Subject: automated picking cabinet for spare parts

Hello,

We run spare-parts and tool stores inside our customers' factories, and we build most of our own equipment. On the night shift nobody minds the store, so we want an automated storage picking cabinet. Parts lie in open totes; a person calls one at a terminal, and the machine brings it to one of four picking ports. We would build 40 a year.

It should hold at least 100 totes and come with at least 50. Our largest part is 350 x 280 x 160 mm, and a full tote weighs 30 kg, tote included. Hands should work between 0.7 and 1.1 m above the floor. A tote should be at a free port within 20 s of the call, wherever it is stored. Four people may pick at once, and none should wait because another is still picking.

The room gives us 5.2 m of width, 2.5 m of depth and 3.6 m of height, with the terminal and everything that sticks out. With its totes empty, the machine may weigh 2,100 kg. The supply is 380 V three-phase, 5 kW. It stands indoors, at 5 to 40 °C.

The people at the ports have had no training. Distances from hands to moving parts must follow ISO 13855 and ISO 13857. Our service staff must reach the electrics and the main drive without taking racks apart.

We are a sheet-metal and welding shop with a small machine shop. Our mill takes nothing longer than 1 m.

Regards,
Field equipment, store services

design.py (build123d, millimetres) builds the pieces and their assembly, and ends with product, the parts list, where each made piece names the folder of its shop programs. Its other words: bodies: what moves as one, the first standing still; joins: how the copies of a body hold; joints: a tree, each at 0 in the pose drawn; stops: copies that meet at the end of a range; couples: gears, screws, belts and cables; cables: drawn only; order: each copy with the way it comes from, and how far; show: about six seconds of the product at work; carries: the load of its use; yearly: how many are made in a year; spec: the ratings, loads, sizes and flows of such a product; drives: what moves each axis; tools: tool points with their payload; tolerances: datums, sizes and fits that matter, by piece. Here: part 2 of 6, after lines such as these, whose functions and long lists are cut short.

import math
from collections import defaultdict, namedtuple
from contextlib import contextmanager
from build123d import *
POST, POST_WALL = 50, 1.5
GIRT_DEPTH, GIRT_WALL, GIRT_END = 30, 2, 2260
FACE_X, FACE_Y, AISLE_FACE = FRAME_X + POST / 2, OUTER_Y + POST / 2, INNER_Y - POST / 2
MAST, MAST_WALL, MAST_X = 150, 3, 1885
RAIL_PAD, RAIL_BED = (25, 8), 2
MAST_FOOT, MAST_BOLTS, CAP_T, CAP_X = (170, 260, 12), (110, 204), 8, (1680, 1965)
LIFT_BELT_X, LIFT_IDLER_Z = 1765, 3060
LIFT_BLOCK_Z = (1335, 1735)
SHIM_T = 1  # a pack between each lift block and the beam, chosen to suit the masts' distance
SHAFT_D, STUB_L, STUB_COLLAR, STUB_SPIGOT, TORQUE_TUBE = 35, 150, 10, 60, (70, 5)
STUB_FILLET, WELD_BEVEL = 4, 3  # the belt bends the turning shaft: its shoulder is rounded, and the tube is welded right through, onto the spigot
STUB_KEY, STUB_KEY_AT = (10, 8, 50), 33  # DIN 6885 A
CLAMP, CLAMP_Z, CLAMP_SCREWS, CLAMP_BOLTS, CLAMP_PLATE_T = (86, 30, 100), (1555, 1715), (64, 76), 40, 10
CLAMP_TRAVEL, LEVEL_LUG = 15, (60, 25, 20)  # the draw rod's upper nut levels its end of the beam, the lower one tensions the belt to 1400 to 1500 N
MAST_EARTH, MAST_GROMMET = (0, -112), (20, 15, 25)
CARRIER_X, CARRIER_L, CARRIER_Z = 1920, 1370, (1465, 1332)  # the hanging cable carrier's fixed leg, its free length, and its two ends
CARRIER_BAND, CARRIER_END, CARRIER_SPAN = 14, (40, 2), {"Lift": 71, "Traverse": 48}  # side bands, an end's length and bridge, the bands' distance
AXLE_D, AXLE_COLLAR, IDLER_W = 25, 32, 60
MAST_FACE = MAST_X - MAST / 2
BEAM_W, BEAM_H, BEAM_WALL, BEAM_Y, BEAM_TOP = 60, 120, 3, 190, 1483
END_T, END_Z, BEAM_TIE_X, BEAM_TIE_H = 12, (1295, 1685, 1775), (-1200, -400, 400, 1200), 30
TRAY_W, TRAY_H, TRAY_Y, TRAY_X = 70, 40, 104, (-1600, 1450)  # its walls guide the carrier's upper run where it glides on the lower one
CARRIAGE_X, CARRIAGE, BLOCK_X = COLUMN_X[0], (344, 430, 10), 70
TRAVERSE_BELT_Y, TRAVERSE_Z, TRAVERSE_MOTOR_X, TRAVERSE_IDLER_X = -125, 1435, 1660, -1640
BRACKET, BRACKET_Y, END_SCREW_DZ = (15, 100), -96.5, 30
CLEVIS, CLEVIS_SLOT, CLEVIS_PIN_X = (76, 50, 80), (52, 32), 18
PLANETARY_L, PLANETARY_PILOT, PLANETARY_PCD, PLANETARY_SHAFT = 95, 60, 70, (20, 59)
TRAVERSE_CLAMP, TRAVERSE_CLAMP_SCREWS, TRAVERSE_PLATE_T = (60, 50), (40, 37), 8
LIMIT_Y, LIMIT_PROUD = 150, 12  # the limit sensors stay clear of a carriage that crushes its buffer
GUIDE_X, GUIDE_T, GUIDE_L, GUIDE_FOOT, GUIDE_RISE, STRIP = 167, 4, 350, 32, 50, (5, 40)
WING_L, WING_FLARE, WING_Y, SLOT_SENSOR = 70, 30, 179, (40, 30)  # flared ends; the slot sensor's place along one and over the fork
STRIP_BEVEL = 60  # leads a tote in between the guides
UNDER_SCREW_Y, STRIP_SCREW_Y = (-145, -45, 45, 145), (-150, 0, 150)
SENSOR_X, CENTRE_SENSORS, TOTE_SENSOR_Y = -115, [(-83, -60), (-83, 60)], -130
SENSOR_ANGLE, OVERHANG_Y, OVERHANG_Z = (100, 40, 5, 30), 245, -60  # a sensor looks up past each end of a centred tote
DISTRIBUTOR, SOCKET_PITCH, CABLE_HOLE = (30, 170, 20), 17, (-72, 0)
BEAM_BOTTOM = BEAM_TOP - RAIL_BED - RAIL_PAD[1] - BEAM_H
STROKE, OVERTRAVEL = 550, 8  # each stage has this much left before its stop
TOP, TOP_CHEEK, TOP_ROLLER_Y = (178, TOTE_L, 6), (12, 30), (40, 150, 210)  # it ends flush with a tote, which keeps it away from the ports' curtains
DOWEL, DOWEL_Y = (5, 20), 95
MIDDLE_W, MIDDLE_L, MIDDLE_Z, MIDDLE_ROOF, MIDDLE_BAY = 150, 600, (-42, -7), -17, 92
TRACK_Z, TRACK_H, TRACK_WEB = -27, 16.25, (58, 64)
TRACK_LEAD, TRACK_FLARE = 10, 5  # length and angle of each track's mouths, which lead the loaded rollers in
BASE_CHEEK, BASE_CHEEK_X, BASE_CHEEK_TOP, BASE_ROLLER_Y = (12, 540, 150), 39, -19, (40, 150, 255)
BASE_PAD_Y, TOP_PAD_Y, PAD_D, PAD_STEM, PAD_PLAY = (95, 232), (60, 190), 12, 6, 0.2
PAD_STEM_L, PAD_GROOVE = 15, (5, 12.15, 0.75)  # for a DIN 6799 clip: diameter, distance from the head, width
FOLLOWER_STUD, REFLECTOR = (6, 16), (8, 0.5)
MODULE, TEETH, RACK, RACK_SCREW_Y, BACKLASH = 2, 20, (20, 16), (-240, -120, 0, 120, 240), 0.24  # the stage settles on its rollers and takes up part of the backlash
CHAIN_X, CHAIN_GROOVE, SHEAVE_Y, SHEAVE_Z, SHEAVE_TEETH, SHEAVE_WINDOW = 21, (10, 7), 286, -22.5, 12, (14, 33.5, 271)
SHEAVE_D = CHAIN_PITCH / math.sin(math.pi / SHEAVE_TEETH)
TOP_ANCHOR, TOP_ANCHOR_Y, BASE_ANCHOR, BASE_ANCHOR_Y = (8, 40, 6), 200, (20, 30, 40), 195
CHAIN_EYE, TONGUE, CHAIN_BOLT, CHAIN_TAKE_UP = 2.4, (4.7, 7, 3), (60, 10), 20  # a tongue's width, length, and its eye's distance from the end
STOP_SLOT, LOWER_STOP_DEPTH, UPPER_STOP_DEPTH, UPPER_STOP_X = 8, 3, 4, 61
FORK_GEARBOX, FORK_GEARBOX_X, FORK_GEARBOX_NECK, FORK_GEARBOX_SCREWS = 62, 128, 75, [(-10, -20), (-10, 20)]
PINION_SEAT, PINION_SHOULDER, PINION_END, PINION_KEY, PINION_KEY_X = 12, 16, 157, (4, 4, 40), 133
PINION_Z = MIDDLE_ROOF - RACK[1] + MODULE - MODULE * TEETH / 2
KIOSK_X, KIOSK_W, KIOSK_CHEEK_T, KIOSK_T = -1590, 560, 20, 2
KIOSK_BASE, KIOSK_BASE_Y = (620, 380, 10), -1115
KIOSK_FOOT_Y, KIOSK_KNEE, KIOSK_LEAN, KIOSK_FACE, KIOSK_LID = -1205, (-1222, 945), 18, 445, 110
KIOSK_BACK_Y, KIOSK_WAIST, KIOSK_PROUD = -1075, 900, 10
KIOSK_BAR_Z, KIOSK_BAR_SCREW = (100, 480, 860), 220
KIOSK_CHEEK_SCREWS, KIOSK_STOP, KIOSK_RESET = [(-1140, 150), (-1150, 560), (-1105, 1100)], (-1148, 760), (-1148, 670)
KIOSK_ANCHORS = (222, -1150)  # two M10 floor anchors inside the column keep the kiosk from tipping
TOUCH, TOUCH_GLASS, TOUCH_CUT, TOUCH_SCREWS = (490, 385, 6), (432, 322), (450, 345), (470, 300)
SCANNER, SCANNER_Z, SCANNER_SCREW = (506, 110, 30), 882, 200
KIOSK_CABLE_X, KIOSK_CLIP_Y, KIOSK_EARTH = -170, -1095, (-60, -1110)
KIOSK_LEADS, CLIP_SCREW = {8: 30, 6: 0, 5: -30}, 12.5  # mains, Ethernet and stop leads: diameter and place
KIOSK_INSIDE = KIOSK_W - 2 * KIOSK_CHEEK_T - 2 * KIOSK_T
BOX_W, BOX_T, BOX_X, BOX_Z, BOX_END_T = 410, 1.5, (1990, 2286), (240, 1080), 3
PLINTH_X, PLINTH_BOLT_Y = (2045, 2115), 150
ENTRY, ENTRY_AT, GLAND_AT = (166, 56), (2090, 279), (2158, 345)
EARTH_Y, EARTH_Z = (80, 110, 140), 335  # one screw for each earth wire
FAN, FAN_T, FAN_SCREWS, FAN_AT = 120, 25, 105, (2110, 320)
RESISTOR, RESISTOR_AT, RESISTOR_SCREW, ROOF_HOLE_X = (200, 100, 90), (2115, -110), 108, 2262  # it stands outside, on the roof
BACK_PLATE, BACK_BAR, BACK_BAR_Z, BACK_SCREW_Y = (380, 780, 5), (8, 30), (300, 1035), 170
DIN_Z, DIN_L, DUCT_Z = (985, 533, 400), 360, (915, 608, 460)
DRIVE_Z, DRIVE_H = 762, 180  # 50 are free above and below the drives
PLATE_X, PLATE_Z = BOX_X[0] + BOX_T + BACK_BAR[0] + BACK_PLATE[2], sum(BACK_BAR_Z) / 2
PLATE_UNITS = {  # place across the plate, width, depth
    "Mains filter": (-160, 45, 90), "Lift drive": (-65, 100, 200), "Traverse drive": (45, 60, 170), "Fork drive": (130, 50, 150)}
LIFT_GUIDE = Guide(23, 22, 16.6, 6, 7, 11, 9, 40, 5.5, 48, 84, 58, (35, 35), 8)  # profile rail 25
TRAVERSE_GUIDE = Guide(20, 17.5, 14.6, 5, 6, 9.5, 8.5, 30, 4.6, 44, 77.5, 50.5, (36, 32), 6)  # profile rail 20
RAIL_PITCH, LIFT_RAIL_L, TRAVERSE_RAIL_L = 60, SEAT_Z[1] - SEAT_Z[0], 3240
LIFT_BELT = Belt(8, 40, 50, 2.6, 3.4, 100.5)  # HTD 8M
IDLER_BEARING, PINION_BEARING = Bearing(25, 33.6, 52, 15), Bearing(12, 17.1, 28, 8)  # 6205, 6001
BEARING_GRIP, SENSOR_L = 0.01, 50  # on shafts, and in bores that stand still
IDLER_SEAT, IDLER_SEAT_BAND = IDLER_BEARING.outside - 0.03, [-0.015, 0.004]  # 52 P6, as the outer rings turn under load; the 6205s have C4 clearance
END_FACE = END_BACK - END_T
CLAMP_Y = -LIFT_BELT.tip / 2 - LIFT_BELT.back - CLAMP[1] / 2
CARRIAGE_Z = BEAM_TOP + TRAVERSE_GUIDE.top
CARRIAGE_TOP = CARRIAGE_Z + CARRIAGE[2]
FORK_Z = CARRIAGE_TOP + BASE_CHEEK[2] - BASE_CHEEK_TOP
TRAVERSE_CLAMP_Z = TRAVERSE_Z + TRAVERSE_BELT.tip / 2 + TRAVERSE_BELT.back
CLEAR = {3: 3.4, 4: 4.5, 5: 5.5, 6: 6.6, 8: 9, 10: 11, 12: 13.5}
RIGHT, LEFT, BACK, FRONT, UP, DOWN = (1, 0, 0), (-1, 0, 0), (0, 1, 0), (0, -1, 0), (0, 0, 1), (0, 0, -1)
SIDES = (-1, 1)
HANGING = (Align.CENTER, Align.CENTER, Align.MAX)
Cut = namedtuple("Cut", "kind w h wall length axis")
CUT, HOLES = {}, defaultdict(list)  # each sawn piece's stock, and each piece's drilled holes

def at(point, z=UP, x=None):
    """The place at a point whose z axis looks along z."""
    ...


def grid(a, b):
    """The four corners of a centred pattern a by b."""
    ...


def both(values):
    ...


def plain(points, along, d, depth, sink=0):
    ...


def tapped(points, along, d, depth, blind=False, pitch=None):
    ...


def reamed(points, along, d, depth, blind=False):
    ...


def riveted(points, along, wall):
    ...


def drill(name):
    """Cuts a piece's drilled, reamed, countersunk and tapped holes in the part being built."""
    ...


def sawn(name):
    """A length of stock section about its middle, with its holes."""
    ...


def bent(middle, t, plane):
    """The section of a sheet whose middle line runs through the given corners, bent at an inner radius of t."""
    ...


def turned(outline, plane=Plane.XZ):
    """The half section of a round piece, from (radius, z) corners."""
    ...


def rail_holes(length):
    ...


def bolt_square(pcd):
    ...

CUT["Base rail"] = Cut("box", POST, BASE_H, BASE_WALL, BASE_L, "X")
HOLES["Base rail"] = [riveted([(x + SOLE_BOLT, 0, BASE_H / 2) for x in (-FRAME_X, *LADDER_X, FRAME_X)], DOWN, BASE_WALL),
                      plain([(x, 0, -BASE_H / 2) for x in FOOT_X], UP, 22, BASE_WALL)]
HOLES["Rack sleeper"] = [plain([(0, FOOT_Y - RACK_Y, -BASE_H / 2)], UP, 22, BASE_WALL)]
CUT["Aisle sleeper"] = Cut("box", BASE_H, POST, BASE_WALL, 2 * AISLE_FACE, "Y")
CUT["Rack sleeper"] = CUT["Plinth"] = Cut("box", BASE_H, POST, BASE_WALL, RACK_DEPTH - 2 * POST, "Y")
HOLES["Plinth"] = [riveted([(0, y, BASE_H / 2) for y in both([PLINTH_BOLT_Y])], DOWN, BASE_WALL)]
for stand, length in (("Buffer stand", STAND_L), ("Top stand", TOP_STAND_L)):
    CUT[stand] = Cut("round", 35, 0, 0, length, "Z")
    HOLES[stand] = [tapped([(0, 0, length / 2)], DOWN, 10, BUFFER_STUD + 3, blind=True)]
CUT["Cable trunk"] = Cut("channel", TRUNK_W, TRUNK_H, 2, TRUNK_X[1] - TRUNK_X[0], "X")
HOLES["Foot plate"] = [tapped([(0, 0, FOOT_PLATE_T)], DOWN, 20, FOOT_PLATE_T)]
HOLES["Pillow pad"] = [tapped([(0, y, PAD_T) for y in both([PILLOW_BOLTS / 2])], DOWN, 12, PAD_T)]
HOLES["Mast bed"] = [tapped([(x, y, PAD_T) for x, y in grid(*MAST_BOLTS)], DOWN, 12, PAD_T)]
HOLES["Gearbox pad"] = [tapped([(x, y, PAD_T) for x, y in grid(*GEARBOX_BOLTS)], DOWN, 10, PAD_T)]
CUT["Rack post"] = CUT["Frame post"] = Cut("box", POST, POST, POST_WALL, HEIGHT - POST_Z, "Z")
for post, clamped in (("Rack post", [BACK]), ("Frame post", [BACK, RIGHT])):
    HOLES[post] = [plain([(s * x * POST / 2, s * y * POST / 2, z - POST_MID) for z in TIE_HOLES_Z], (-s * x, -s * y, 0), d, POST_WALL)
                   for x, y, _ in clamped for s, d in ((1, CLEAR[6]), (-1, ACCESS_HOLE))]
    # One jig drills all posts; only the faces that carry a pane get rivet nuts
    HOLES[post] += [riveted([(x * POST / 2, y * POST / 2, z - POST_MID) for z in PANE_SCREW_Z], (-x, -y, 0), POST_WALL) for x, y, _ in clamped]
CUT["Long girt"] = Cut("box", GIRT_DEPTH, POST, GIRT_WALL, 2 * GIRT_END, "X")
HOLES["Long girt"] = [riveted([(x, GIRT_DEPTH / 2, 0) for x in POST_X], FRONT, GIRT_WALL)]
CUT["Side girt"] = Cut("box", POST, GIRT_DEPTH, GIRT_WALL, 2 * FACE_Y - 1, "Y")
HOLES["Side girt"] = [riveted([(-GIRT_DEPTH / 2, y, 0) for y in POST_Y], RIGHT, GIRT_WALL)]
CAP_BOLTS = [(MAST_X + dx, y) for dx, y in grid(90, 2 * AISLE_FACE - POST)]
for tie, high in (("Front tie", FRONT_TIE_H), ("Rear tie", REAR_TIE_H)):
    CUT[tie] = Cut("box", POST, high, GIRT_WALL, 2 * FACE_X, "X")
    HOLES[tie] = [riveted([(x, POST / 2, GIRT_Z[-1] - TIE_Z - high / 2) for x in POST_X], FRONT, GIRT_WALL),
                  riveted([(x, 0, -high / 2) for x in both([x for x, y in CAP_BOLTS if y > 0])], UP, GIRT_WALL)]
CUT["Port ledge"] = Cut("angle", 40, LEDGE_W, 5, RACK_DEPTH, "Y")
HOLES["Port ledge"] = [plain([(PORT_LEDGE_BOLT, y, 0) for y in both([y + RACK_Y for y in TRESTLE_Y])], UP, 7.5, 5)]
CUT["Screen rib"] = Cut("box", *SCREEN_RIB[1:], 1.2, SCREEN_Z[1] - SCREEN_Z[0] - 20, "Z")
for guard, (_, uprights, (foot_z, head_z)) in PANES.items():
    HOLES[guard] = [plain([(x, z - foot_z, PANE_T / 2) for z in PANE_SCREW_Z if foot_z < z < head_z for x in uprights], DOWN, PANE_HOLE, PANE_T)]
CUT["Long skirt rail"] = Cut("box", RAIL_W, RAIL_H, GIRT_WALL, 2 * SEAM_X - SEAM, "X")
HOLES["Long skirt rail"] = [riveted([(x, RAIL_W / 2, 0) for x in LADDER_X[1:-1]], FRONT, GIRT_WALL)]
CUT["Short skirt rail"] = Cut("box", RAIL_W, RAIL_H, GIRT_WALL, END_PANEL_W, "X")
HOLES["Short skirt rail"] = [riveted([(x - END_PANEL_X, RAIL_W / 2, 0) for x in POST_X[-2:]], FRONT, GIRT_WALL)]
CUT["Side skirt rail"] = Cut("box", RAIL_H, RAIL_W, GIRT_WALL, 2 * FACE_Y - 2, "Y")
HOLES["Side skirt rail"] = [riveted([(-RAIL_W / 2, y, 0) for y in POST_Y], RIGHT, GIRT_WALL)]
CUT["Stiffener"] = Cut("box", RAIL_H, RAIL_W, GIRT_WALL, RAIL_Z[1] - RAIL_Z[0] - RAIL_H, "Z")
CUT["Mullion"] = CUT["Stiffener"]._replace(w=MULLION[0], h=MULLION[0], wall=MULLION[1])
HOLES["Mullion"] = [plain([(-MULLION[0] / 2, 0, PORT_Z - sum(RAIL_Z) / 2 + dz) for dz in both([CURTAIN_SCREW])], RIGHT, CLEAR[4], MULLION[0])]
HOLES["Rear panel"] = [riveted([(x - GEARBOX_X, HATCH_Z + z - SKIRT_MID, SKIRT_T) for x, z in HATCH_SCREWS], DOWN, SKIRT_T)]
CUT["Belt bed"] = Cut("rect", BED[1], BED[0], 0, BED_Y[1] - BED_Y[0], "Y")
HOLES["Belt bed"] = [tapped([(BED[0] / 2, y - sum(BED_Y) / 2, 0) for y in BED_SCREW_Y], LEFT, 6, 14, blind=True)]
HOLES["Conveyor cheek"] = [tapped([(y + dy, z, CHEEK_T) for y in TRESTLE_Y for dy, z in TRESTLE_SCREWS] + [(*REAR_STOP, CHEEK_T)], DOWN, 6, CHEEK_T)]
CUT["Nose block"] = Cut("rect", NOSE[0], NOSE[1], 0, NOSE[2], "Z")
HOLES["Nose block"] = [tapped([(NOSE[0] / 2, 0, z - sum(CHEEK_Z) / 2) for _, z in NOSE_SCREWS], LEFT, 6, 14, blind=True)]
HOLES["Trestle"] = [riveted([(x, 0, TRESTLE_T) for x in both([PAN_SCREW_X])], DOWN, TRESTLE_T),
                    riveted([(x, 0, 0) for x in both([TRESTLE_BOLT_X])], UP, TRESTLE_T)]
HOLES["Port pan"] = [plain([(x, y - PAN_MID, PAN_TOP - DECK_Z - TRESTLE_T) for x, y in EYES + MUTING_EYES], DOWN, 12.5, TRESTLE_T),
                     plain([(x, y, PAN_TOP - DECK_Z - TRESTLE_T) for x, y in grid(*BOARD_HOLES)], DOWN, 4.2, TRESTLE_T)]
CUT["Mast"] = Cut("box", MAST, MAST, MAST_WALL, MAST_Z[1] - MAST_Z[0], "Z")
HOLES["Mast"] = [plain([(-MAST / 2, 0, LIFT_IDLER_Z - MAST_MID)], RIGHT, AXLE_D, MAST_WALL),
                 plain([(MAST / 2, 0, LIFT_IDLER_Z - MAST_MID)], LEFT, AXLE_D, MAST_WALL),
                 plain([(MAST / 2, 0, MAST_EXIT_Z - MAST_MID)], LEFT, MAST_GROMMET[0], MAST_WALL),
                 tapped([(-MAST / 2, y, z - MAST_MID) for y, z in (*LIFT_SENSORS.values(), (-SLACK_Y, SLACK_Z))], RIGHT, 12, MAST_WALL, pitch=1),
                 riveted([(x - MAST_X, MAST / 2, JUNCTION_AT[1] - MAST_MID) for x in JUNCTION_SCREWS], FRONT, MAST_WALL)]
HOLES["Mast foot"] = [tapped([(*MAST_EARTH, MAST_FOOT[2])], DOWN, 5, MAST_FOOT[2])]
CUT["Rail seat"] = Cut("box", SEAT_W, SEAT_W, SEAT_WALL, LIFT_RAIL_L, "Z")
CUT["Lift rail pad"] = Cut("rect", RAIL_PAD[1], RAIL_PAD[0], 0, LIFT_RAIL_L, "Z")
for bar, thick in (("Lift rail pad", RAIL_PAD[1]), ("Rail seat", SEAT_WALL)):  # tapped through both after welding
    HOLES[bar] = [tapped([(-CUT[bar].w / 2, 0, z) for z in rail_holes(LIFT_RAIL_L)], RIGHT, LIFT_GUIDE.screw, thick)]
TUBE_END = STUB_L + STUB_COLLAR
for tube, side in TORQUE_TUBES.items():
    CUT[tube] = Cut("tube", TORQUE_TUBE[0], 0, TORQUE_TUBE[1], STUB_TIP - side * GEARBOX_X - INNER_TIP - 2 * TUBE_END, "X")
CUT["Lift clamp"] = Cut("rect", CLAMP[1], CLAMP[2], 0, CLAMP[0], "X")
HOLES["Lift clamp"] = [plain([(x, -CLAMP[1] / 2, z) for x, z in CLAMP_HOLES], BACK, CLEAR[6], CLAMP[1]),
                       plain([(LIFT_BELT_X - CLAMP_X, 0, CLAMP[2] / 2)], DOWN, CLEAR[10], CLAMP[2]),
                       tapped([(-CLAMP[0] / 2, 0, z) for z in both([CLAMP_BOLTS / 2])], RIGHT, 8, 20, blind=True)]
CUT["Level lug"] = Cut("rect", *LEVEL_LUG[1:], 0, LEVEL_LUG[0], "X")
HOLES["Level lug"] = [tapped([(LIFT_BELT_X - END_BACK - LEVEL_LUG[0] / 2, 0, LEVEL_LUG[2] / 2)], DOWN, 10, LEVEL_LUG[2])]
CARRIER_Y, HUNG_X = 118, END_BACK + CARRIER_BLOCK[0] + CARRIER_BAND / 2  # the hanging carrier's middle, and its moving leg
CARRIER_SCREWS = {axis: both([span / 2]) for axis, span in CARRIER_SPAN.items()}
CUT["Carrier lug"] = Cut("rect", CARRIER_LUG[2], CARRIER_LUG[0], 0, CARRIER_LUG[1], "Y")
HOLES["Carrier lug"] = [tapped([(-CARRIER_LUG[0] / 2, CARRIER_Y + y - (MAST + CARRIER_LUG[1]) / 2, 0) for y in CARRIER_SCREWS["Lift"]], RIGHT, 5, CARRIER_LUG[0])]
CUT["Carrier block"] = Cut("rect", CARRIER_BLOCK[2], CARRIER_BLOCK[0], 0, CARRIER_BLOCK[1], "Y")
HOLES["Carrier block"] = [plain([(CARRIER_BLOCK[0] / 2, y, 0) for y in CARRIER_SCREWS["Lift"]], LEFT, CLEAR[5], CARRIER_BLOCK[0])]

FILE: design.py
STUB_OUTLINE = [(0, 0), (SHAFT_D / 2 - 1, 0), (SHAFT_D / 2 - 0.005, -1), (SHAFT_D / 2 - 0.005, -STUB_L), (TORQUE_TUBE[0] / 2 - 1, -STUB_L),
                (TORQUE_TUBE[0] / 2 - 1, WELD_BEVEL - TUBE_END), (TORQUE_TUBE[0] / 2 - 1 - WELD_BEVEL, -TUBE_END),
                (TORQUE_TUBE[0] / 2 - TORQUE_TUBE[1] - 0.15, -TUBE_END),
                (TORQUE_TUBE[0] / 2 - TORQUE_TUBE[1] - 0.15, 1 - TUBE_END - STUB_SPIGOT),
                (TORQUE_TUBE[0] / 2 - TORQUE_TUBE[1] - 1.15, -TUBE_END - STUB_SPIGOT), (0, -TUBE_END - STUB_SPIGOT)]
STUB_KEY_DEPTH, PINION_KEY_DEPTH = 5, 2.5
# The axle's z = 0 lies on the mast's inner face, and its bearings lie toward +z.
AXLE_SEAT = MAST_FACE - LIFT_BELT_X - IDLER_W / 2
AXLE_R, AXLE_TIP, AXLE_NECK = (AXLE_D + BEARING_GRIP) / 2, AXLE_SEAT + IDLER_W - 0.5, 0.5 - MAST
AXLE_OUTLINE = [(0, AXLE_TIP), (AXLE_R - 0.5, AXLE_TIP), (AXLE_R, AXLE_TIP - 0.5), (AXLE_R, AXLE_SEAT), (AXLE_COLLAR / 2, AXLE_SEAT),
                (AXLE_COLLAR / 2, 0), (AXLE_D / 2 - 0.05, 0), (AXLE_D / 2 - 0.05, AXLE_NECK + 0.5), (AXLE_D / 2 - 0.55, AXLE_NECK), (0, AXLE_NECK)]
HOLES["Idler axle"] = [tapped([(0, 0, AXLE_TIP)], DOWN, 10, 22, blind=True), tapped([(0, 0, AXLE_NECK)], UP, 10, 22, blind=True)]
IDLER_RIM, IDLER_FLANGE, IDLER_BORE = 110, 3, 46
SPACER_OUTLINE = [(AXLE_D / 2 + 0.1, 0), (AXLE_COLLAR / 2, 0), (AXLE_COLLAR / 2, IDLER_W - 2 * IDLER_BEARING.width), (AXLE_D / 2 + 0.1, IDLER_W - 2 * IDLER_BEARING.width)]


def make_mast():
    return sawn("Mast")


def make_rail_seat():
    return sawn("Rail seat")


def make_lift_rail_pad():
    return sawn("Lift rail pad")


def make_long_torque_tube():
    return sawn("Long torque tube")


def make_short_torque_tube():
    return sawn("Short torque tube")


def make_lift_clamp():
    return sawn("Lift clamp")


def make_level_lug():
    return sawn("Level lug")


def make_carrier_lug():
    return sawn("Carrier lug")


def make_carrier_block():
    return sawn("Carrier block")


def make_block_shim():
    with BuildPart() as shim:
        with BuildSketch():
            RectangleRounded(LIFT_GUIDE.steel_l, LIFT_GUIDE.block_w, 2)
            with Locations(*grid(*LIFT_GUIDE.holes)):
                Circle(3.5, mode=Mode.SUBTRACT)
        extrude(amount=SHIM_T)
    return shim.part


def make_mast_foot():
    with BuildPart() as foot:
        with BuildSketch():
            RectangleRounded(*MAST_FOOT[:2], 8)
            with Locations(*grid(*MAST_BOLTS)):
                Circle(7.5, mode=Mode.SUBTRACT)
        extrude(amount=MAST_FOOT[2])
        drill("Mast foot")
    return foot.part


def make_mast_cap():
    with BuildPart() as cap:
        with BuildSketch():
            with Locations((sum(CAP_X) / 2 - MAST_X, 0)):
                RectangleRounded(CAP_X[1] - CAP_X[0], MAST + 50, 8)
            RectangleRounded(130, 2 * AISLE_FACE - 10, 8)
            Circle(20, mode=Mode.SUBTRACT)  # vents the mast
            with Locations(*[(x - MAST_X, y) for x, y in CAP_BOLTS]):
                SlotOverall(14, 8, mode=Mode.SUBTRACT)
        extrude(amount=CAP_T)
    return cap.part


def make_shaft_stub():
    with BuildPart() as stub:
        revolve(turned(STUB_OUTLINE))
        shoulder = stub.edges().filter_by(GeomType.CIRCLE).filter_by_position(Axis.Z, -STUB_L - 1, 1 - STUB_L)
        fillet(shoulder.sort_by(SortBy.RADIUS)[0], STUB_FILLET)
        with BuildSketch(Plane.YZ.offset(SHAFT_D / 2)):
            with Locations((0, -STUB_KEY_AT)):
                SlotOverall(STUB_KEY[2], STUB_KEY[0], rotation=90)
        extrude(amount=-STUB_KEY_DEPTH, mode=Mode.SUBTRACT)
    return stub.part


def make_idler_axle():
    with BuildPart() as axle:
        revolve(turned(AXLE_OUTLINE))
        drill("Idler axle")
    return axle.part


def make_lift_idler():
    end, seat, tread = IDLER_W / 2, IDLER_SEAT / 2, LIFT_BELT.tip / 2
    half = [(IDLER_BORE / 2, end - IDLER_BEARING.width), (seat, end - IDLER_BEARING.width), (seat, end - 0.5), (seat + 0.5, end),
            (IDLER_RIM / 2, end), (IDLER_RIM / 2, end - IDLER_FLANGE), (tread, end - IDLER_FLANGE)]
    with BuildPart() as idler:
        revolve(turned(half + [(r, -z) for r, z in reversed(half)]))
    return idler.part


def make_idler_spacer():
    with BuildPart() as spacer:
        revolve(turned(SPACER_OUTLINE))
    return spacer.part


# ======== Beam and carriage

CUT["Beam tube"] = Cut("box", BEAM_W, BEAM_H, BEAM_WALL, 2 * END_FACE, "X")
CUT["Traverse rail pad"] = Cut("rect", *RAIL_PAD, 0, TRAVERSE_RAIL_L, "X")
for bar, thick in (("Traverse rail pad", RAIL_PAD[1]), ("Beam tube", BEAM_WALL)):  # tapped through both after welding
    HOLES[bar] = [tapped([(x, 0, CUT[bar].h / 2) for x in rail_holes(TRAVERSE_RAIL_L)], DOWN, TRAVERSE_GUIDE.screw, thick)]
CUT["Beam tie"] = Cut("box", BEAM_TIE_H, POST, GIRT_WALL, 2 * BEAM_Y - BEAM_W, "Y")
CUT["Carrier tray"] = Cut("channel", TRAY_W, TRAY_H, 2, TRAY_X[1] - TRAY_X[0], "X")
TRAY_END_X = TRAY_X[1] - CARRIER_END[0] / 2
HOLES["Carrier tray"] = [plain([(TRAY_END_X - sum(TRAY_X) / 2, y, 2) for y in CARRIER_SCREWS["Traverse"]], DOWN, CLEAR[5], 2)]
BUFFER_Z, CABLE_WINDOW = CARRIAGE_Z + CARRIAGE[2] / 2, ((CARRIER_Y, BEAM_BOTTOM + 14), (62, 24))
LIFT_BLOCK_HOLES = [(y, z + dz) for z in LIFT_BLOCK_Z for dz, y in grid(*LIFT_GUIDE.holes)]
HOLES["End plate"] = [tapped([(0, BUFFER_Z, END_T)], DOWN, 10, END_T), tapped([(LIMIT_Y, BUFFER_Z, END_T)], DOWN, 12, END_T, pitch=1),
                      plain([(y, z, END_T) for y, z in LIFT_BLOCK_HOLES], DOWN, 7, END_T),
                      plain([(y, TRAVERSE_Z + dz, END_T) for y in (BRACKET_Y, TRAVERSE_BELT_Y) for dz in both([END_SCREW_DZ])], DOWN, CLEAR[8], END_T),
                      tapped([(CARRIER_Y + y, CARRIER_Z[1], END_T) for y in CARRIER_SCREWS["Lift"]], DOWN, 5, END_T)]
BRACKET_X = (-50, END_FACE - TRAVERSE_MOTOR_X)
HOLES["Motor bracket"] = [plain([(x, y, BRACKET[0]) for x, y in bolt_square(PLANETARY_PCD)], DOWN, CLEAR[6], BRACKET[0]),
                          tapped([(BRACKET_X[1], y, BRACKET[0] / 2) for y in both([END_SCREW_DZ])], LEFT, 8, 16, blind=True)]
HOLES["Idler clevis"] = [plain([(-CLEVIS_PIN_X, CLEVIS[1] / 2, 0)], FRONT, 10.2, (CLEVIS[1] - CLEVIS_SLOT[1]) / 2),
                         tapped([(-CLEVIS_PIN_X, -CLEVIS[1] / 2, 0)], BACK, 10, (CLEVIS[1] - CLEVIS_SLOT[1]) / 2),
                         tapped([(-CLEVIS[0], 0, z) for z in both([END_SCREW_DZ])], RIGHT, 8, CLEVIS[0] - CLEVIS_SLOT[0])]
CUT["Traverse clamp"] = Cut("rect", *TRAVERSE_CLAMP, 0, CARRIAGE_Z - TRAVERSE_CLAMP_Z, "Z")
HOLES["Traverse clamp"] = [plain([(x, y, (CARRIAGE_Z - TRAVERSE_CLAMP_Z) / 2) for x, y in grid(*TRAVERSE_CLAMP_SCREWS)], DOWN, 6, CARRIAGE_Z - TRAVERSE_CLAMP_Z)]
BLOCK_HOLES = [(x + dx, y + dy) for x, y in grid(2 * BLOCK_X, 2 * BEAM_Y) for dx, dy in grid(*TRAVERSE_GUIDE.holes)]
BELT_CLAMP_HOLES = [(x, TRAVERSE_BELT_Y + y) for x, y in grid(*TRAVERSE_CLAMP_SCREWS)]
GUIDE_SCREW_X = GUIDE_X + GUIDE_T - GUIDE_FOOT + 10
GUIDE_HOLES = [(x, y) for x in both([GUIDE_SCREW_X]) for y in UNDER_SCREW_Y]
CHEEK_HOLES = [(x, y) for x in both([BASE_CHEEK_X]) for y in UNDER_SCREW_Y]
FORK_GEARBOX_HOLES = [(FORK_GEARBOX_X + x, y) for x, y in FORK_GEARBOX_SCREWS]
DOWEL_HOLES = grid(2 * BASE_CHEEK_X, 2 * DOWEL_Y)
CARRIER_HOLES = [(0, TRAY_Y + y) for y in CARRIER_SCREWS["Traverse"]]
DISTRIBUTOR_HOLES = [(SENSOR_X, y) for y in both([DISTRIBUTOR[1] / 2 - 6])]
HOLES["Carriage plate"] = [plain([(x, y, CARRIAGE[2]) for x, y in BLOCK_HOLES + GUIDE_HOLES], DOWN, CLEAR[5], CARRIAGE[2]),
                           plain([(x, y, CARRIAGE[2]) for x, y in CHEEK_HOLES + FORK_GEARBOX_HOLES], DOWN, CLEAR[6], CARRIAGE[2]),
                           reamed([(x, y, CARRIAGE[2]) for x, y in DOWEL_HOLES], DOWN, DOWEL[0], CARRIAGE[2]),
                           tapped([(x, y, CARRIAGE[2]) for x, y in CARRIER_HOLES + DISTRIBUTOR_HOLES + BELT_CLAMP_HOLES], DOWN, 5, CARRIAGE[2]),
                           tapped([(x, y, CARRIAGE[2]) for x, y in (*CENTRE_SENSORS, (SENSOR_X, TOTE_SENSOR_Y))], DOWN, 12, CARRIAGE[2], pitch=1)]
GUIDE_H = FORK_Z + GUIDE_RISE - CARRIAGE_TOP
FLARE = math.radians(WING_FLARE)
WING_WAY = {s: Vector(math.sin(FLARE), s * math.cos(FLARE)) for s in SIDES}  # along each wing of the right guide
WING_OUT = {s: Vector(math.cos(FLARE), -s * math.sin(FLARE)) for s in SIDES}
WING_ROOT = {s: Vector(GUIDE_X + GUIDE_T / 2, s * WING_Y) for s in SIDES}
WING_EYE = {s: WING_ROOT[s] + WING_WAY[s] * SLOT_SENSOR[0] - WING_OUT[s] * (GUIDE_T / 2) + Vector(0, 0, GUIDE_H - GUIDE_RISE + SLOT_SENSOR[1]) for s in SIDES}
HOLES["Tote guide"] = [tapped([(GUIDE_SCREW_X, y, GUIDE_T) for y in UNDER_SCREW_Y], DOWN, 5, GUIDE_T),
                       plain([(GUIDE_X, y, GUIDE_H - STRIP[1] / 2) for y in STRIP_SCREW_Y], RIGHT, CLEAR[4], GUIDE_T),
                       *[tapped([tuple(WING_EYE[s])], tuple(WING_OUT[s]), 12, GUIDE_T, pitch=1) for s in SIDES]]
CUT["Guide strip"] = Cut("rect", STRIP[1], STRIP[0], 0, GUIDE_L, "Y")
HOLES["Guide strip"] = [plain([(-STRIP[0] / 2, y, 0) for y in STRIP_SCREW_Y], RIGHT, CLEAR[4], STRIP[0], sink=9)]
CUT["Sensor angle"] = Cut("angle", SENSOR_ANGLE[1], SENSOR_ANGLE[0], SENSOR_ANGLE[2], SENSOR_ANGLE[3], "X")
ANGLE_SCREWS, ANGLE_EYE = [(x, 26) for x in both([8])], SENSOR_ANGLE[0] - 14
HOLES["Sensor angle"] = [plain([(x, y, SENSOR_ANGLE[2]) for x, y in ANGLE_SCREWS], DOWN, CLEAR[5], SENSOR_ANGLE[2]),
                         plain([(0, 0, ANGLE_EYE)], BACK, 12.5, SENSOR_ANGLE[2])]


def make_beam_tube():
    return sawn("Beam tube")


def make_traverse_rail_pad():
    return sawn("Traverse rail pad")


def make_beam_tie():
    return sawn("Beam tie")


def make_carrier_tray():
    return sawn("Carrier tray")


def make_traverse_clamp():
    return sawn("Traverse clamp")


def make_guide_strip():
    (t, high), end = STRIP, GUIDE_L / 2
    lead = t * math.tan(math.radians(STRIP_BEVEL))
    with BuildPart() as strip:
        with BuildSketch():
            Polygon((t / 2, -end), (t / 2, end), (-t / 2, end - lead), (-t / 2, lead - end), align=None)
        extrude(amount=high / 2, both=True)
        drill("Guide strip")
    return strip.part


def make_sensor_angle():
    return sawn("Sensor angle")


def make_end_plate():
    wide, narrow = BEAM_Y + BEAM_W / 2 + 10, 60
    half = [(narrow, END_Z[0]), (wide, BEAM_BOTTOM - 12), (wide, BEAM_TOP + 70), (wide - 80, END_Z[1]), (narrow + 25, END_Z[2])]
    with BuildPart() as plate:  # drawn in the product's y and z
        with BuildSketch() as outline:
            Polygon(*half, *[(-y, z) for y, z in reversed(half)], align=None)
            fillet(outline.vertices(), 8)
            with Locations(CABLE_WINDOW[0]):
                SlotOverall(*CABLE_WINDOW[1], mode=Mode.SUBTRACT)
            with Locations((35, sum(END_Z[1:]) / 2 - 105)):
                RectangleRounded(140, 110, 20, mode=Mode.SUBTRACT)  # lightens the plate
            with Locations(*[(CLAMP_Y, z + dz) for z in CLAMP_Z for dz in both([CLAMP_BOLTS / 2])]):
                SlotCenterToCenter(CLAMP_TRAVEL, CLEAR[8], rotation=90, mode=Mode.SUBTRACT)  # both belt clamps slide here
        extrude(amount=END_T)
        drill("End plate")
    return plate.part


def make_motor_bracket():
    with BuildPart() as bracket:
        with BuildSketch():
            with Locations((sum(BRACKET_X) / 2, 0)):
                Rectangle(BRACKET_X[1] - BRACKET_X[0], BRACKET[1])
        extrude(amount=BRACKET[0])
        with Locations((0, 0, BRACKET[0])):
            CounterSinkHole(PLANETARY_PILOT / 2, PLANETARY_PILOT / 2 + 0.4, counter_sink_angle=90)  # the gearbox's pilot, H7
        drill("Motor bracket")
    return bracket.part


def make_idler_clevis():
    with BuildPart() as clevis:  # its mouth is at x = 0
        with BuildSketch():
            Rectangle(*CLEVIS[:2], align=(Align.MAX, Align.CENTER))
            Rectangle(2 * CLEVIS_SLOT[0], CLEVIS_SLOT[1], mode=Mode.SUBTRACT)
        extrude(amount=CLEVIS[2] / 2, both=True)
        drill("Idler clevis")
    return clevis.part


def make_carriage_plate():
    with BuildPart() as plate:
        with BuildSketch():
            RectangleRounded(*CARRIAGE[:2], 10)
            with Locations(CABLE_HOLE):
                Circle(18, mode=Mode.SUBTRACT)
            with Locations((FORK_GEARBOX_X, 145)):
                SlotOverall(48, 24, rotation=90, mode=Mode.SUBTRACT)  # under the fork motor's plugs
        extrude(amount=CARRIAGE[2])
        drill("Carriage plate")
    return plate.part


def make_tote_guide():
    t, x = GUIDE_T, GUIDE_X + GUIDE_T / 2
    with BuildPart() as guide:
        extrude(bent([(GUIDE_X + t - GUIDE_FOOT, t / 2), (x, t / 2), (x, GUIDE_H)], t, Plane.XZ), amount=GUIDE_L / 2, both=True)
        back, front = ([WING_ROOT[s], WING_ROOT[s] + WING_WAY[s] * WING_L] for s in SIDES)
        extrude(bent(back[::-1] + front, t, Plane.XY.offset(GUIDE_H)), amount=GUIDE_RISE, dir=DOWN)
        drill("Tote guide")
    return guide.part


# ======== Fork

BASE_CHEEK_Z = BASE_CHEEK_TOP - BASE_CHEEK[2]
ANCHOR_SCREWS = [(dy, SHEAVE_Z - SHEAVE_D / 2 - 24) for dy in both([8])]
HOLES["Base cheek"] = [plain([(BASE_CHEEK[0] / 2, y, TRACK_Z) for y in both(BASE_ROLLER_Y)], LEFT, FOLLOWER_STUD[0], BASE_CHEEK[0]),
                       plain([(BASE_CHEEK[0] / 2, y, TRACK_Z) for y in both(BASE_PAD_Y)], LEFT, PAD_STEM, BASE_CHEEK[0]),
                       plain([(BASE_CHEEK[0] / 2, dy - BASE_ANCHOR_Y, z) for dy, z in ANCHOR_SCREWS], LEFT, CLEAR[5], BASE_CHEEK[0]),
                       tapped([(BASE_CHEEK[0] / 2, y + dy, OVERHANG_Z - dz) for y in both([OVERHANG_Y]) for dy, dz in ANGLE_SCREWS], LEFT, 5, BASE_CHEEK[0]),
                       tapped([(0, y, BASE_CHEEK_Z) for y in UNDER_SCREW_Y], UP, 6, 17, blind=True),
                       reamed([(0, y, BASE_CHEEK_Z) for y in both([DOWEL_Y])], UP, DOWEL[0], DOWEL[1] - CARRIAGE[2] + 2, blind=True),
                       tapped([(0, 0, BASE_CHEEK_TOP)], DOWN, 4, 9.5, blind=True)]
PINION_BORE = 22
TOP_CHEEK_X, TOP_CHEEK_Z, TOP_SCREW_Y = (TOP[0] - TOP_CHEEK[0]) / 2, -TOP[2] - TOP_CHEEK[1] / 2, (-200, -120, 0, 120, 200)
CUT["Top cheek"] = Cut("rect", TOP_CHEEK[1], TOP_CHEEK[0], 0, TOP[1], "Y")
HOLES["Top cheek"] = [plain([(-TOP_CHEEK[0] / 2, y, TRACK_Z - TOP_CHEEK_Z) for y in both(TOP_ROLLER_Y)], RIGHT, FOLLOWER_STUD[0], TOP_CHEEK[0]),
                      plain([(-TOP_CHEEK[0] / 2, y, TRACK_Z - TOP_CHEEK_Z) for y in both(TOP_PAD_Y)], RIGHT, PAD_STEM, TOP_CHEEK[0]),
                      tapped([(0, y, TOP_CHEEK[1] / 2) for y in TOP_SCREW_Y], DOWN, 5, 12, blind=True)]
TOP_SCREWS = [(x, y) for x in both([TOP_CHEEK_X]) for y in TOP_SCREW_Y]
TOP_ANCHOR_SCREWS = [(s * CHAIN_X, -s * TOP_ANCHOR_Y + dy) for s in SIDES for dy in both([8])]
HOLES["Fork plate"] = [plain([(x, y, 0) for x, y in TOP_SCREWS], DOWN, CLEAR[5], TOP[2], sink=11.2),
                       plain([(x, y, 0) for x, y in TOP_ANCHOR_SCREWS], DOWN, CLEAR[4], TOP[2], sink=9),
                       tapped([(UPPER_STOP_X, 0, 0)], DOWN, 6, TOP[2])]

HOLES["Middle stage"] = [plain([(0, y, MIDDLE_Z[1]) for y in RACK_SCREW_Y], DOWN, CLEAR[4], MIDDLE_Z[1] - MIDDLE_ROOF, sink=9),
                         plain([(x, 0, MIDDLE_Z[1]) for x in both([BASE_CHEEK_X])], DOWN, 7.6, MIDDLE_Z[1] - MIDDLE_ROOF)]
FORK_END = STROKE / 2 + OVERTRAVEL
LOWER_STOP_RUN, UPPER_STOP_RUN = 2 * FORK_END + 7 - STOP_SLOT, 2 * FORK_END + 6 - STOP_SLOT  # an M4 head and an M6 tip end the slots
CUT["Fork rack"] = Cut("rect", RACK[1], RACK[0], 0, MIDDLE_L, "Y")
HOLES["Fork rack"] = [tapped([(0, y, RACK[1] / 2) for y in RACK_SCREW_Y], DOWN, 4, 7, blind=True),
                      tapped([(RACK[0] / 2, y, SHEAVE_Z - MIDDLE_ROOF + RACK[1] / 2) for y in both([SHEAVE_Y])], LEFT, 5, RACK[0])]
CUT["Top anchor"] = Cut("rect", TOP_ANCHOR[2], TOP_ANCHOR[0], 0, TOP_ANCHOR[1], "Y")
HOLES["Top anchor"] = [tapped([(0, y, TOP_ANCHOR[2] / 2) for y in both([8])], DOWN, 4, TOP_ANCHOR[2]),
                       plain([(TONGUE[0] / 2, TOP_ANCHOR[1] / 2 - TONGUE[2], 0)], LEFT, CHAIN_EYE, TONGUE[0])]  # for the pin of the chain's connecting link
BASE_ANCHOR_Z = SHEAVE_Z - SHEAVE_D / 2 + 7 - BASE_ANCHOR[2] / 2
CUT["Base anchor"] = Cut("rect", BASE_ANCHOR[0], BASE_ANCHOR[1], 0, BASE_ANCHOR[2], "Z")
HOLES["Base anchor"] = [tapped([(BASE_ANCHOR[0] / 2, y, z - BASE_ANCHOR_Z) for y, z in ANCHOR_SCREWS], LEFT, 5, BASE_ANCHOR[0]),
                        plain([(CHAIN_X - BASE_CHEEK_X + (BASE_CHEEK[0] + BASE_ANCHOR[0]) / 2, -BASE_ANCHOR[1] / 2, BASE_ANCHOR[2] / 2 - 7)], BACK, CLEAR[5], BASE_ANCHOR[1])]
PAD_H = TRACK_WEB[0] - BASE_CHEEK_X - BASE_CHEEK[0] / 2 - PAD_PLAY
PAD_R = PAD_STEM / 2 - 0.03
PAD_OUTLINE = [(0, -PAD_STEM_L), (PAD_R - 0.4, -PAD_STEM_L), (PAD_R, 0.4 - PAD_STEM_L), (PAD_R, 0), (PAD_D / 2, 0), (PAD_D / 2, PAD_H - 1), (PAD_D / 2 - 1, PAD_H), (0, PAD_H)]
PINION_R, PINION_SPAN = MODULE * TEETH / 2, BASE_CHEEK_X - BASE_CHEEK[0] / 2
JOURNAL_R, JOURNAL_END = (PINION_SEAT + BEARING_GRIP) / 2, PINION_SPAN + PINION_BEARING.width
PINION_OUTLINE = [(0, -JOURNAL_END), (JOURNAL_R - 0.5, -JOURNAL_END), (JOURNAL_R, 0.5 - JOURNAL_END), (JOURNAL_R, -PINION_SPAN), (PINION_SHOULDER / 2, -PINION_SPAN),
                  (PINION_SHOULDER / 2, -RACK[0] / 2), (PINION_R + MODULE, -RACK[0] / 2), (PINION_R + MODULE, RACK[0] / 2), (PINION_SHOULDER / 2, RACK[0] / 2),
                  (PINION_SHOULDER / 2, PINION_SPAN), (JOURNAL_R, PINION_SPAN), (JOURNAL_R, JOURNAL_END), (PINION_SEAT / 2 - 0.01, JOURNAL_END + 1),
                  (PINION_SEAT / 2 - 0.01, PINION_END - 0.5), (PINION_SEAT / 2 - 0.51, PINION_END), (0, PINION_END)]
PRESSURE = math.radians(20)


def make_base_cheek():
    with BuildPart() as cheek:
        with Locations((0, 0, BASE_CHEEK_TOP)):
            Box(*BASE_CHEEK, align=HANGING)
        with Locations(at((-BASE_CHEEK[0] / 2, 0, PINION_Z), LEFT)):
            CounterBoreHole(PINION_BORE / 2, (PINION_BEARING.outside - BEARING_GRIP) / 2, PINION_BEARING.width + 0.2)  # seat of a 6001
            CounterSinkHole(PINION_BORE / 2, PINION_BEARING.outside / 2 + 0.4, counter_sink_angle=90)
        drill("Base cheek")
    return cheek.part


def make_top_cheek():
    return sawn("Top cheek")


def make_top_anchor():
    wide, length, high = TOP_ANCHOR
    with BuildPart() as anchor:
        add(sawn("Top anchor"))
        with Locations(*[(x, length / 2, 0) for x in both([(TONGUE[0] + wide) / 2])]):
            Box(wide, 2 * TONGUE[1], high, mode=Mode.SUBTRACT)
    return anchor.part


def make_base_anchor():
    return sawn("Base anchor")


def make_fork_plate():
    with BuildPart() as plate:
        with BuildSketch():
            RectangleRounded(*TOP[:2], 4)
        extrude(amount=-TOP[2])
        drill("Fork plate")
    return plate.part


def make_middle_stage():
    inner, outer, start = SHEAVE_WINDOW
    with BuildPart() as stage:
        with BuildSketch(Plane.XZ):
            with Locations((0, sum(MIDDLE_Z) / 2)):
                Rectangle(MIDDLE_W, MIDDLE_Z[1] - MIDDLE_Z[0])
            with Locations((0, MIDDLE_ROOF)):
                Rectangle(MIDDLE_BAY, MIDDLE_W, align=(Align.CENTER, Align.MAX), mode=Mode.SUBTRACT)
            with Locations((0, TRACK_Z)):
                Rectangle(2 * TRACK_WEB[0], TRACK_H, mode=Mode.SUBTRACT)
            with Locations(*[(x, TRACK_Z) for x in both([TRACK_WEB[1] + 10])]):
                Rectangle(20, TRACK_H, mode=Mode.SUBTRACT)
            with Locations(*[(x, MIDDLE_Z[1]) for x in both([CHAIN_X])]):
                Rectangle(CHAIN_GROOVE[0], 2 * CHAIN_GROOVE[1], mode=Mode.SUBTRACT)
        extrude(amount=MIDDLE_L / 2, both=True)
        mouth = TRACK_H + 2 * TRACK_LEAD * math.tan(math.radians(TRACK_FLARE))
        for x, to in (both(TRACK_WEB[:1]), *[(s * TRACK_WEB[1], s * MIDDLE_W / 2) for s in SIDES]):
            with BuildSketch(Plane.YZ.offset(x)):
                with Locations(*[Pos(s * MIDDLE_L / 2, TRACK_Z) * Rot(Z=s * 90) for s in SIDES]):
                    Trapezoid(mouth, TRACK_LEAD, 90 - TRACK_FLARE, align=(Align.CENTER, Align.MIN))
            extrude(amount=to - x, mode=Mode.SUBTRACT)
        with BuildSketch(Plane.XY.offset(MIDDLE_Z[1])):
            with Locations(*[(s * (inner + outer) / 2, s * MIDDLE_L / 2) for s in SIDES]):
                RectangleRounded(outer - inner, MIDDLE_L - 2 * start, 4.5)
        extrude(amount=MIDDLE_ROOF - MIDDLE_Z[1], mode=Mode.SUBTRACT)
        with BuildSketch(Plane.XY.offset(MIDDLE_ROOF)):
            with Locations(*[(x, 0) for x in both([BASE_CHEEK_X])]):
                SlotCenterToCenter(LOWER_STOP_RUN, STOP_SLOT, rotation=90)
        extrude(amount=LOWER_STOP_DEPTH, mode=Mode.SUBTRACT)
        with BuildSketch(Plane.XY.offset(MIDDLE_Z[1])):
            with Locations((UPPER_STOP_X, 0)):
                SlotCenterToCenter(UPPER_STOP_RUN, STOP_SLOT, rotation=90)
        extrude(amount=-UPPER_STOP_DEPTH, mode=Mode.SUBTRACT)
        drill("Middle stage")
    return stage.part


def make_fork_rack():
    step, tip = math.pi * MODULE, -RACK[1] / 2
    half = [step / 4 + BACKLASH / 4 + depth * math.tan(PRESSURE) for depth in (MODULE, -1.25 * MODULE)]
    with BuildPart() as rack:
        add(sawn("Fork rack"))
        with BuildSketch(Plane.YZ):
            with GridLocations(step, 0, 2 * math.ceil(MIDDLE_L / 2 / step) + 1, 1):
                Polygon((-half[0], tip), (half[0], tip), (half[1], tip + 2.25 * MODULE), (-half[1], tip + 2.25 * MODULE), align=None)
        extrude(amount=RACK[0], both=True, mode=Mode.SUBTRACT)
    return rack.part


def flank(radius):
    """Half the angle of a pinion tooth at a radius."""
    involute = lambda a: math.tan(a) - a
    base = PINION_R * math.cos(PRESSURE)
    return (math.pi * MODULE - BACKLASH) / (4 * PINION_R) + involute(PRESSURE) - involute(math.acos(min(1, base / radius)))


def make_fork_pinion():
    root, base, tip = PINION_R - 1.25 * MODULE, PINION_R * math.cos(PRESSURE), PINION_R + MODULE + 0.4
    edge = [(r * math.cos(math.pi / TEETH - flank(r)), r * math.sin(math.pi / TEETH - flank(r))) for r in (root, *[base + (tip - base) * k / 5 for k in range(6)])]
    with BuildSketch() as gap:
        with BuildLine():
            for s in SIDES:
                Line(*[(x, s * y) for x, y in edge[:2]])
                Spline(*[(x, s * y) for x, y in edge[1:]])
            for x, y in (edge[0], edge[-1]):
                Line((x, -y), (x, y))
        make_face()
    with BuildPart() as pinion:
        revolve(turned(PINION_OUTLINE))
        with BuildSketch():
            with PolarLocations(0, TEETH, start_angle=180 / TEETH):
                add(gap.sketch)
        extrude(amount=RACK[0] / 2, both=True, mode=Mode.SUBTRACT)
        with BuildSketch(Plane.YZ.offset(PINION_SEAT / 2)):
            with Locations((0, PINION_KEY_X)):
                SlotOverall(PINION_KEY[2], PINION_KEY[0], rotation=90)
        extrude(amount=-PINION_KEY_DEPTH, mode=Mode.SUBTRACT)
    return pinion.part


def make_side_pad():
    d, start, width = PAD_GROOVE
    with BuildPart() as button:
        revolve(turned(PAD_OUTLINE))
        revolve(turned([(d / 2, -start), (d / 2, -start - width), (PAD_D / 2, -start - width), (PAD_D / 2, -start)]), mode=Mode.SUBTRACT)
    return button.part


# ======== Kiosk; its profiles are drawn in the product's y and z

LEAN = Vector(math.sin(math.radians(KIOSK_LEAN)), math.cos(math.radians(KIOSK_LEAN)))  # up the screen
INTO = Vector(LEAN.Y, -LEAN.X)  # into the screen
KIOSK_BROW = Vector(KIOSK_KNEE) + LEAN * KIOSK_FACE
KIOSK_NAPE = KIOSK_BROW + INTO * KIOSK_LID
KIOSK_FRONT = [Vector(KIOSK_FOOT_Y, KIOSK_BASE[2] + 0.02), Vector(KIOSK_KNEE), KIOSK_BROW, KIOSK_NAPE]
KIOSK_REAR = [Vector(KIOSK_BACK_Y, KIOSK_BASE[2] + 2), Vector(KIOSK_BACK_Y, KIOSK_WAIST), KIOSK_NAPE - LEAN * 3 - INTO * 2]
CUT["Kiosk bar"] = Cut("rect", 5, 30, 0, KIOSK_INSIDE, "X")
HOLES["Kiosk bar"] = [tapped([(x, 2.5, 0) for x in both([KIOSK_BAR_SCREW])], FRONT, 5, 5)]
CLIP_AT = {d: (KIOSK_CABLE_X + dx + CLIP_SCREW, KIOSK_CLIP_Y) for d, dx in KIOSK_LEADS.items()}
HOLES["Kiosk base"] = [tapped([(x, y - KIOSK_BASE_Y, KIOSK_BASE[2]) for x, y in (*CLIP_AT.values(), KIOSK_EARTH)], DOWN, 5, KIOSK_BASE[2])]
HOLES["Kiosk cheek"] = [tapped([(y, z, 0) for y, z in KIOSK_CHEEK_SCREWS], UP, 5, 12, blind=True)]
HOLES["Kiosk stop cheek"] = [tapped([(y, z, KIOSK_CHEEK_T) for y, z in KIOSK_CHEEK_SCREWS], DOWN, 5, 12, blind=True)]


def on_kiosk(a, b, share):
    """The plane on the outside of the kiosk's front between two corners of its profile."""
    way = (b - a).normalized()
    point = a + (b - a) * share + Vector(-way.Y, way.X) * (KIOSK_T / 2)
    return Plane(origin=(0, point.X, point.Y), x_dir=RIGHT, z_dir=(0, -way.Y, way.X))


TOUCH_PLANE = on_kiosk(*KIOSK_FRONT[1:3], 0.52)
SCANNER_PLANE = on_kiosk(*KIOSK_FRONT[:2], (SCANNER_Z - KIOSK_BASE[2]) / (KIOSK_KNEE[1] - KIOSK_BASE[2]))


def make_kiosk_bar():
    return sawn("Kiosk bar")


def make_kiosk_base():
    w, d, t = KIOSK_BASE
    with BuildPart() as base:
        with BuildSketch() as outline:
            with BuildLine():
                Polyline((-w / 2, -d / 2), (-w / 2, d / 2), (w / 2, d / 2), (w / 2, -d / 2))
                ThreePointArc((w / 2, -d / 2), (0, 25 - d / 2), (-w / 2, -d / 2))
            make_face()
            fillet(outline.vertices(), 30)
            with Locations(*[(x, KIOSK_ANCHORS[1] - KIOSK_BASE_Y) for x in both(KIOSK_ANCHORS[:1])]):
                Circle(6, mode=Mode.SUBTRACT)
        extrude(amount=t)
        drill("Kiosk base")
    return base.part


def make_kiosk_front():
    with BuildPart() as front:
        extrude(bent(KIOSK_FRONT, KIOSK_T, Plane.YZ), amount=KIOSK_INSIDE / 2, both=True)
        with BuildSketch(TOUCH_PLANE):
            RectangleRounded(*TOUCH_CUT, 3)
            with Locations(*grid(*TOUCH_SCREWS)):
                Circle(CLEAR[4] / 2)
        extrude(amount=-KIOSK_T, mode=Mode.SUBTRACT)
        with BuildSketch(SCANNER_PLANE):
            Circle(12)
            with Locations(*[(x, 0) for x in both([SCANNER_SCREW])]):
                Circle(CLEAR[4] / 2)
        extrude(amount=-KIOSK_T, mode=Mode.SUBTRACT)
    return front.part


def make_kiosk_back():
    with BuildPart() as back:
        extrude(bent(KIOSK_REAR, KIOSK_T, Plane.YZ), amount=KIOSK_INSIDE / 2 - 1, both=True)
        with BuildSketch(Plane.XZ.offset(-KIOSK_BACK_Y)):
            with Locations(*[(x, z) for x in both([KIOSK_BAR_SCREW]) for z in KIOSK_BAR_Z]):
                Circle(CLEAR[6] / 2)
            with Locations((KIOSK_CABLE_X, KIOSK_BASE[2])):
                RectangleRounded(100, 70, 10)
            with Locations((0, 680)), GridLocations(0, 20, 1, 7):
                SlotOverall(240, 6)  # vents
        extrude(amount=KIOSK_T, both=True, mode=Mode.SUBTRACT)
    return back.part


def kiosk_outline(proud, knee):
    """The kiosk's side, standing proud of the skins by so much, with its knees rounded."""
    front, rear, floor = Vector(-proud, 0), Vector(proud, 0), KIOSK_BASE[2]
    corners = [Vector(KIOSK_FOOT_Y - proud, floor), Vector(KIOSK_KNEE) + front, KIOSK_BROW + (LEAN - INTO) * proud,
               KIOSK_NAPE + (LEAN + INTO) * proud, KIOSK_REAR[1] + rear, Vector(KIOSK_BACK_Y + proud, floor)]
    with BuildSketch() as side:
        Polygon(*reversed(corners), align=None)
        rows = side.vertices().sort_by(Axis.Y)
        fillet(rows[2:4], knee)
        fillet(side.vertices().sort_by(Axis.Y)[-2:], 2 * proud)
    return side.sketch


def kiosk_side(stop_button):
    with BuildPart() as side:
        with BuildSketch():
            add(kiosk_outline(3, 20))
            with Locations(*KIOSK_CHEEK_SCREWS):
                Circle(4, mode=Mode.SUBTRACT)
            if stop_button:
                with Locations(KIOSK_STOP, KIOSK_RESET):
                    Circle(11.25, mode=Mode.SUBTRACT)
        extrude(amount=KIOSK_T)
    return side.part


def kiosk_cheek(name, stop_button):
    with BuildPart() as cheek:
        with BuildSketch() as outline:
            add(kiosk_outline(KIOSK_PROUD, 300))
            fillet(outline.vertices().sort_by(Axis.Y)[:2], 2 * KIOSK_PROUD)
            if stop_button:
                with Locations(KIOSK_STOP, KIOSK_RESET):
                    Circle(32, mode=Mode.SUBTRACT)
        extrude(amount=KIOSK_CHEEK_T)
        drill(name)
    return cheek.part


def make_kiosk_side():
    return kiosk_side(False)


def make_kiosk_stop_side():
    return kiosk_side(True)


def make_kiosk_cheek():
    return kiosk_cheek("Kiosk cheek", False)


def make_kiosk_stop_cheek():
    return kiosk_cheek("Kiosk stop cheek", True)


# ======== Control box; y counts from its middle

BOX_H, BOX_DEPTH = BOX_Z[1] - BOX_Z[0] - 2 * BOX_END_T, BOX_X[1] - BOX_X[0]
CUT["Back bar"] = Cut("rect", BACK_BAR[1], BACK_BAR[0], 0, BACK_PLATE[0], "Y")
HOLES["Back bar"] = [tapped([(BACK_BAR[0] / 2, y, 0) for y in both([BACK_SCREW_Y])], LEFT, 6, BACK_BAR[0])]
DIN_SCREW_Y = both([DIN_L / 2 - 8])
RAIL_SCREWS = [(y, z) for y in DIN_SCREW_Y for z in (*DIN_Z, *DUCT_Z)]
UNIT_SCREWS = [(y, DRIVE_Z + dz) for y, _, _ in PLATE_UNITS.values() for dz in both([DRIVE_H / 2 + 6])]
HOLES["Back plate"] = [tapped([(y, z - PLATE_Z, BACK_PLATE[2]) for y, z in RAIL_SCREWS + UNIT_SCREWS + [(y, EARTH_Z) for y in EARTH_Y]], DOWN, 5, BACK_PLATE[2])]
BOX_BOLTS = [(x - BOX_X[0], y) for x in PLINTH_X for y in both([PLINTH_BOLT_Y])]
HOLES["Box roof"] = [riveted([(RESISTOR_AT[0] - BOX_X[0] + x, RESISTOR_AT[1], BOX_END_T) for x in both([RESISTOR_SCREW])], DOWN, BOX_END_T)]


def make_back_bar():
    return sawn("Back bar")


def make_box_shell():
    t, half = BOX_T, (BOX_W - BOX_T) / 2
    with BuildPart() as shell:
        extrude(bent([(BOX_DEPTH, -half), (t / 2, -half), (t / 2, half), (BOX_DEPTH, half)], t, Plane.XY), amount=BOX_H, dir=UP)
        with BuildSketch(Plane.XZ.offset(-half)):
            with Locations((ENTRY_AT[0] - BOX_X[0], ENTRY_AT[1] - BOX_Z[0] - BOX_END_T)):
                RectangleRounded(*ENTRY, 8)
            with Locations((GLAND_AT[0] - BOX_X[0], GLAND_AT[1] - BOX_Z[0] - BOX_END_T)):
                Circle(12.75)
        extrude(amount=t, both=True, mode=Mode.SUBTRACT)
        with BuildSketch(Plane.XZ.offset(half)):
            with Locations((FAN_AT[0] - BOX_X[0], FAN_AT[1] - BOX_Z[0] - BOX_END_T)):
                with GridLocations(0, 9, 1, 10):
                    SlotOverall(100, 6)  # the fan's inlet, too narrow for a finger
                with Locations(*grid(FAN_SCREWS, FAN_SCREWS)):
                    Circle(CLEAR[4] / 2)
        extrude(amount=t, both=True, mode=Mode.SUBTRACT)
        with BuildSketch(Plane.XZ):
            with Locations((BOX_DEPTH / 2 - 45, BOX_H - 90)), GridLocations(0, 12, 1, 9):
                SlotOverall(150, 6)  # outlets
        extrude(amount=BOX_W, both=True, mode=Mode.SUBTRACT)
    return shell.part


def box_end(name, holes, d):
    with BuildPart() as end:
        with BuildSketch():
            with Locations((BOX_DEPTH / 2 - 2, 0)):
                RectangleRounded(BOX_DEPTH + 4, BOX_W + 6, 3)
            with Locations(*holes):
                Circle(d / 2, mode=Mode.SUBTRACT)
        extrude(amount=BOX_END_T)
        drill(name)
    return end.part


def make_box_floor():
    return box_end("Box floor", BOX_BOLTS, 8)


def make_box_roof():
    return box_end("Box roof", [(ROOF_HOLE_X - BOX_X[0], RESISTOR_AT[1])], MAST_GROMMET[0])


def make_back_plate():
    with BuildPart() as plate:
        with BuildSketch():
            RectangleRounded(*BACK_PLATE[:2], 5)
            with Locations(*[(y, z - PLATE_Z) for y in both([BACK_SCREW_Y]) for z in BACK_BAR_Z]):
                Circle(4, mode=Mode.SUBTRACT)
        extrude(amount=BACK_PLATE[2])
        drill("Back plate")
    return plate.part
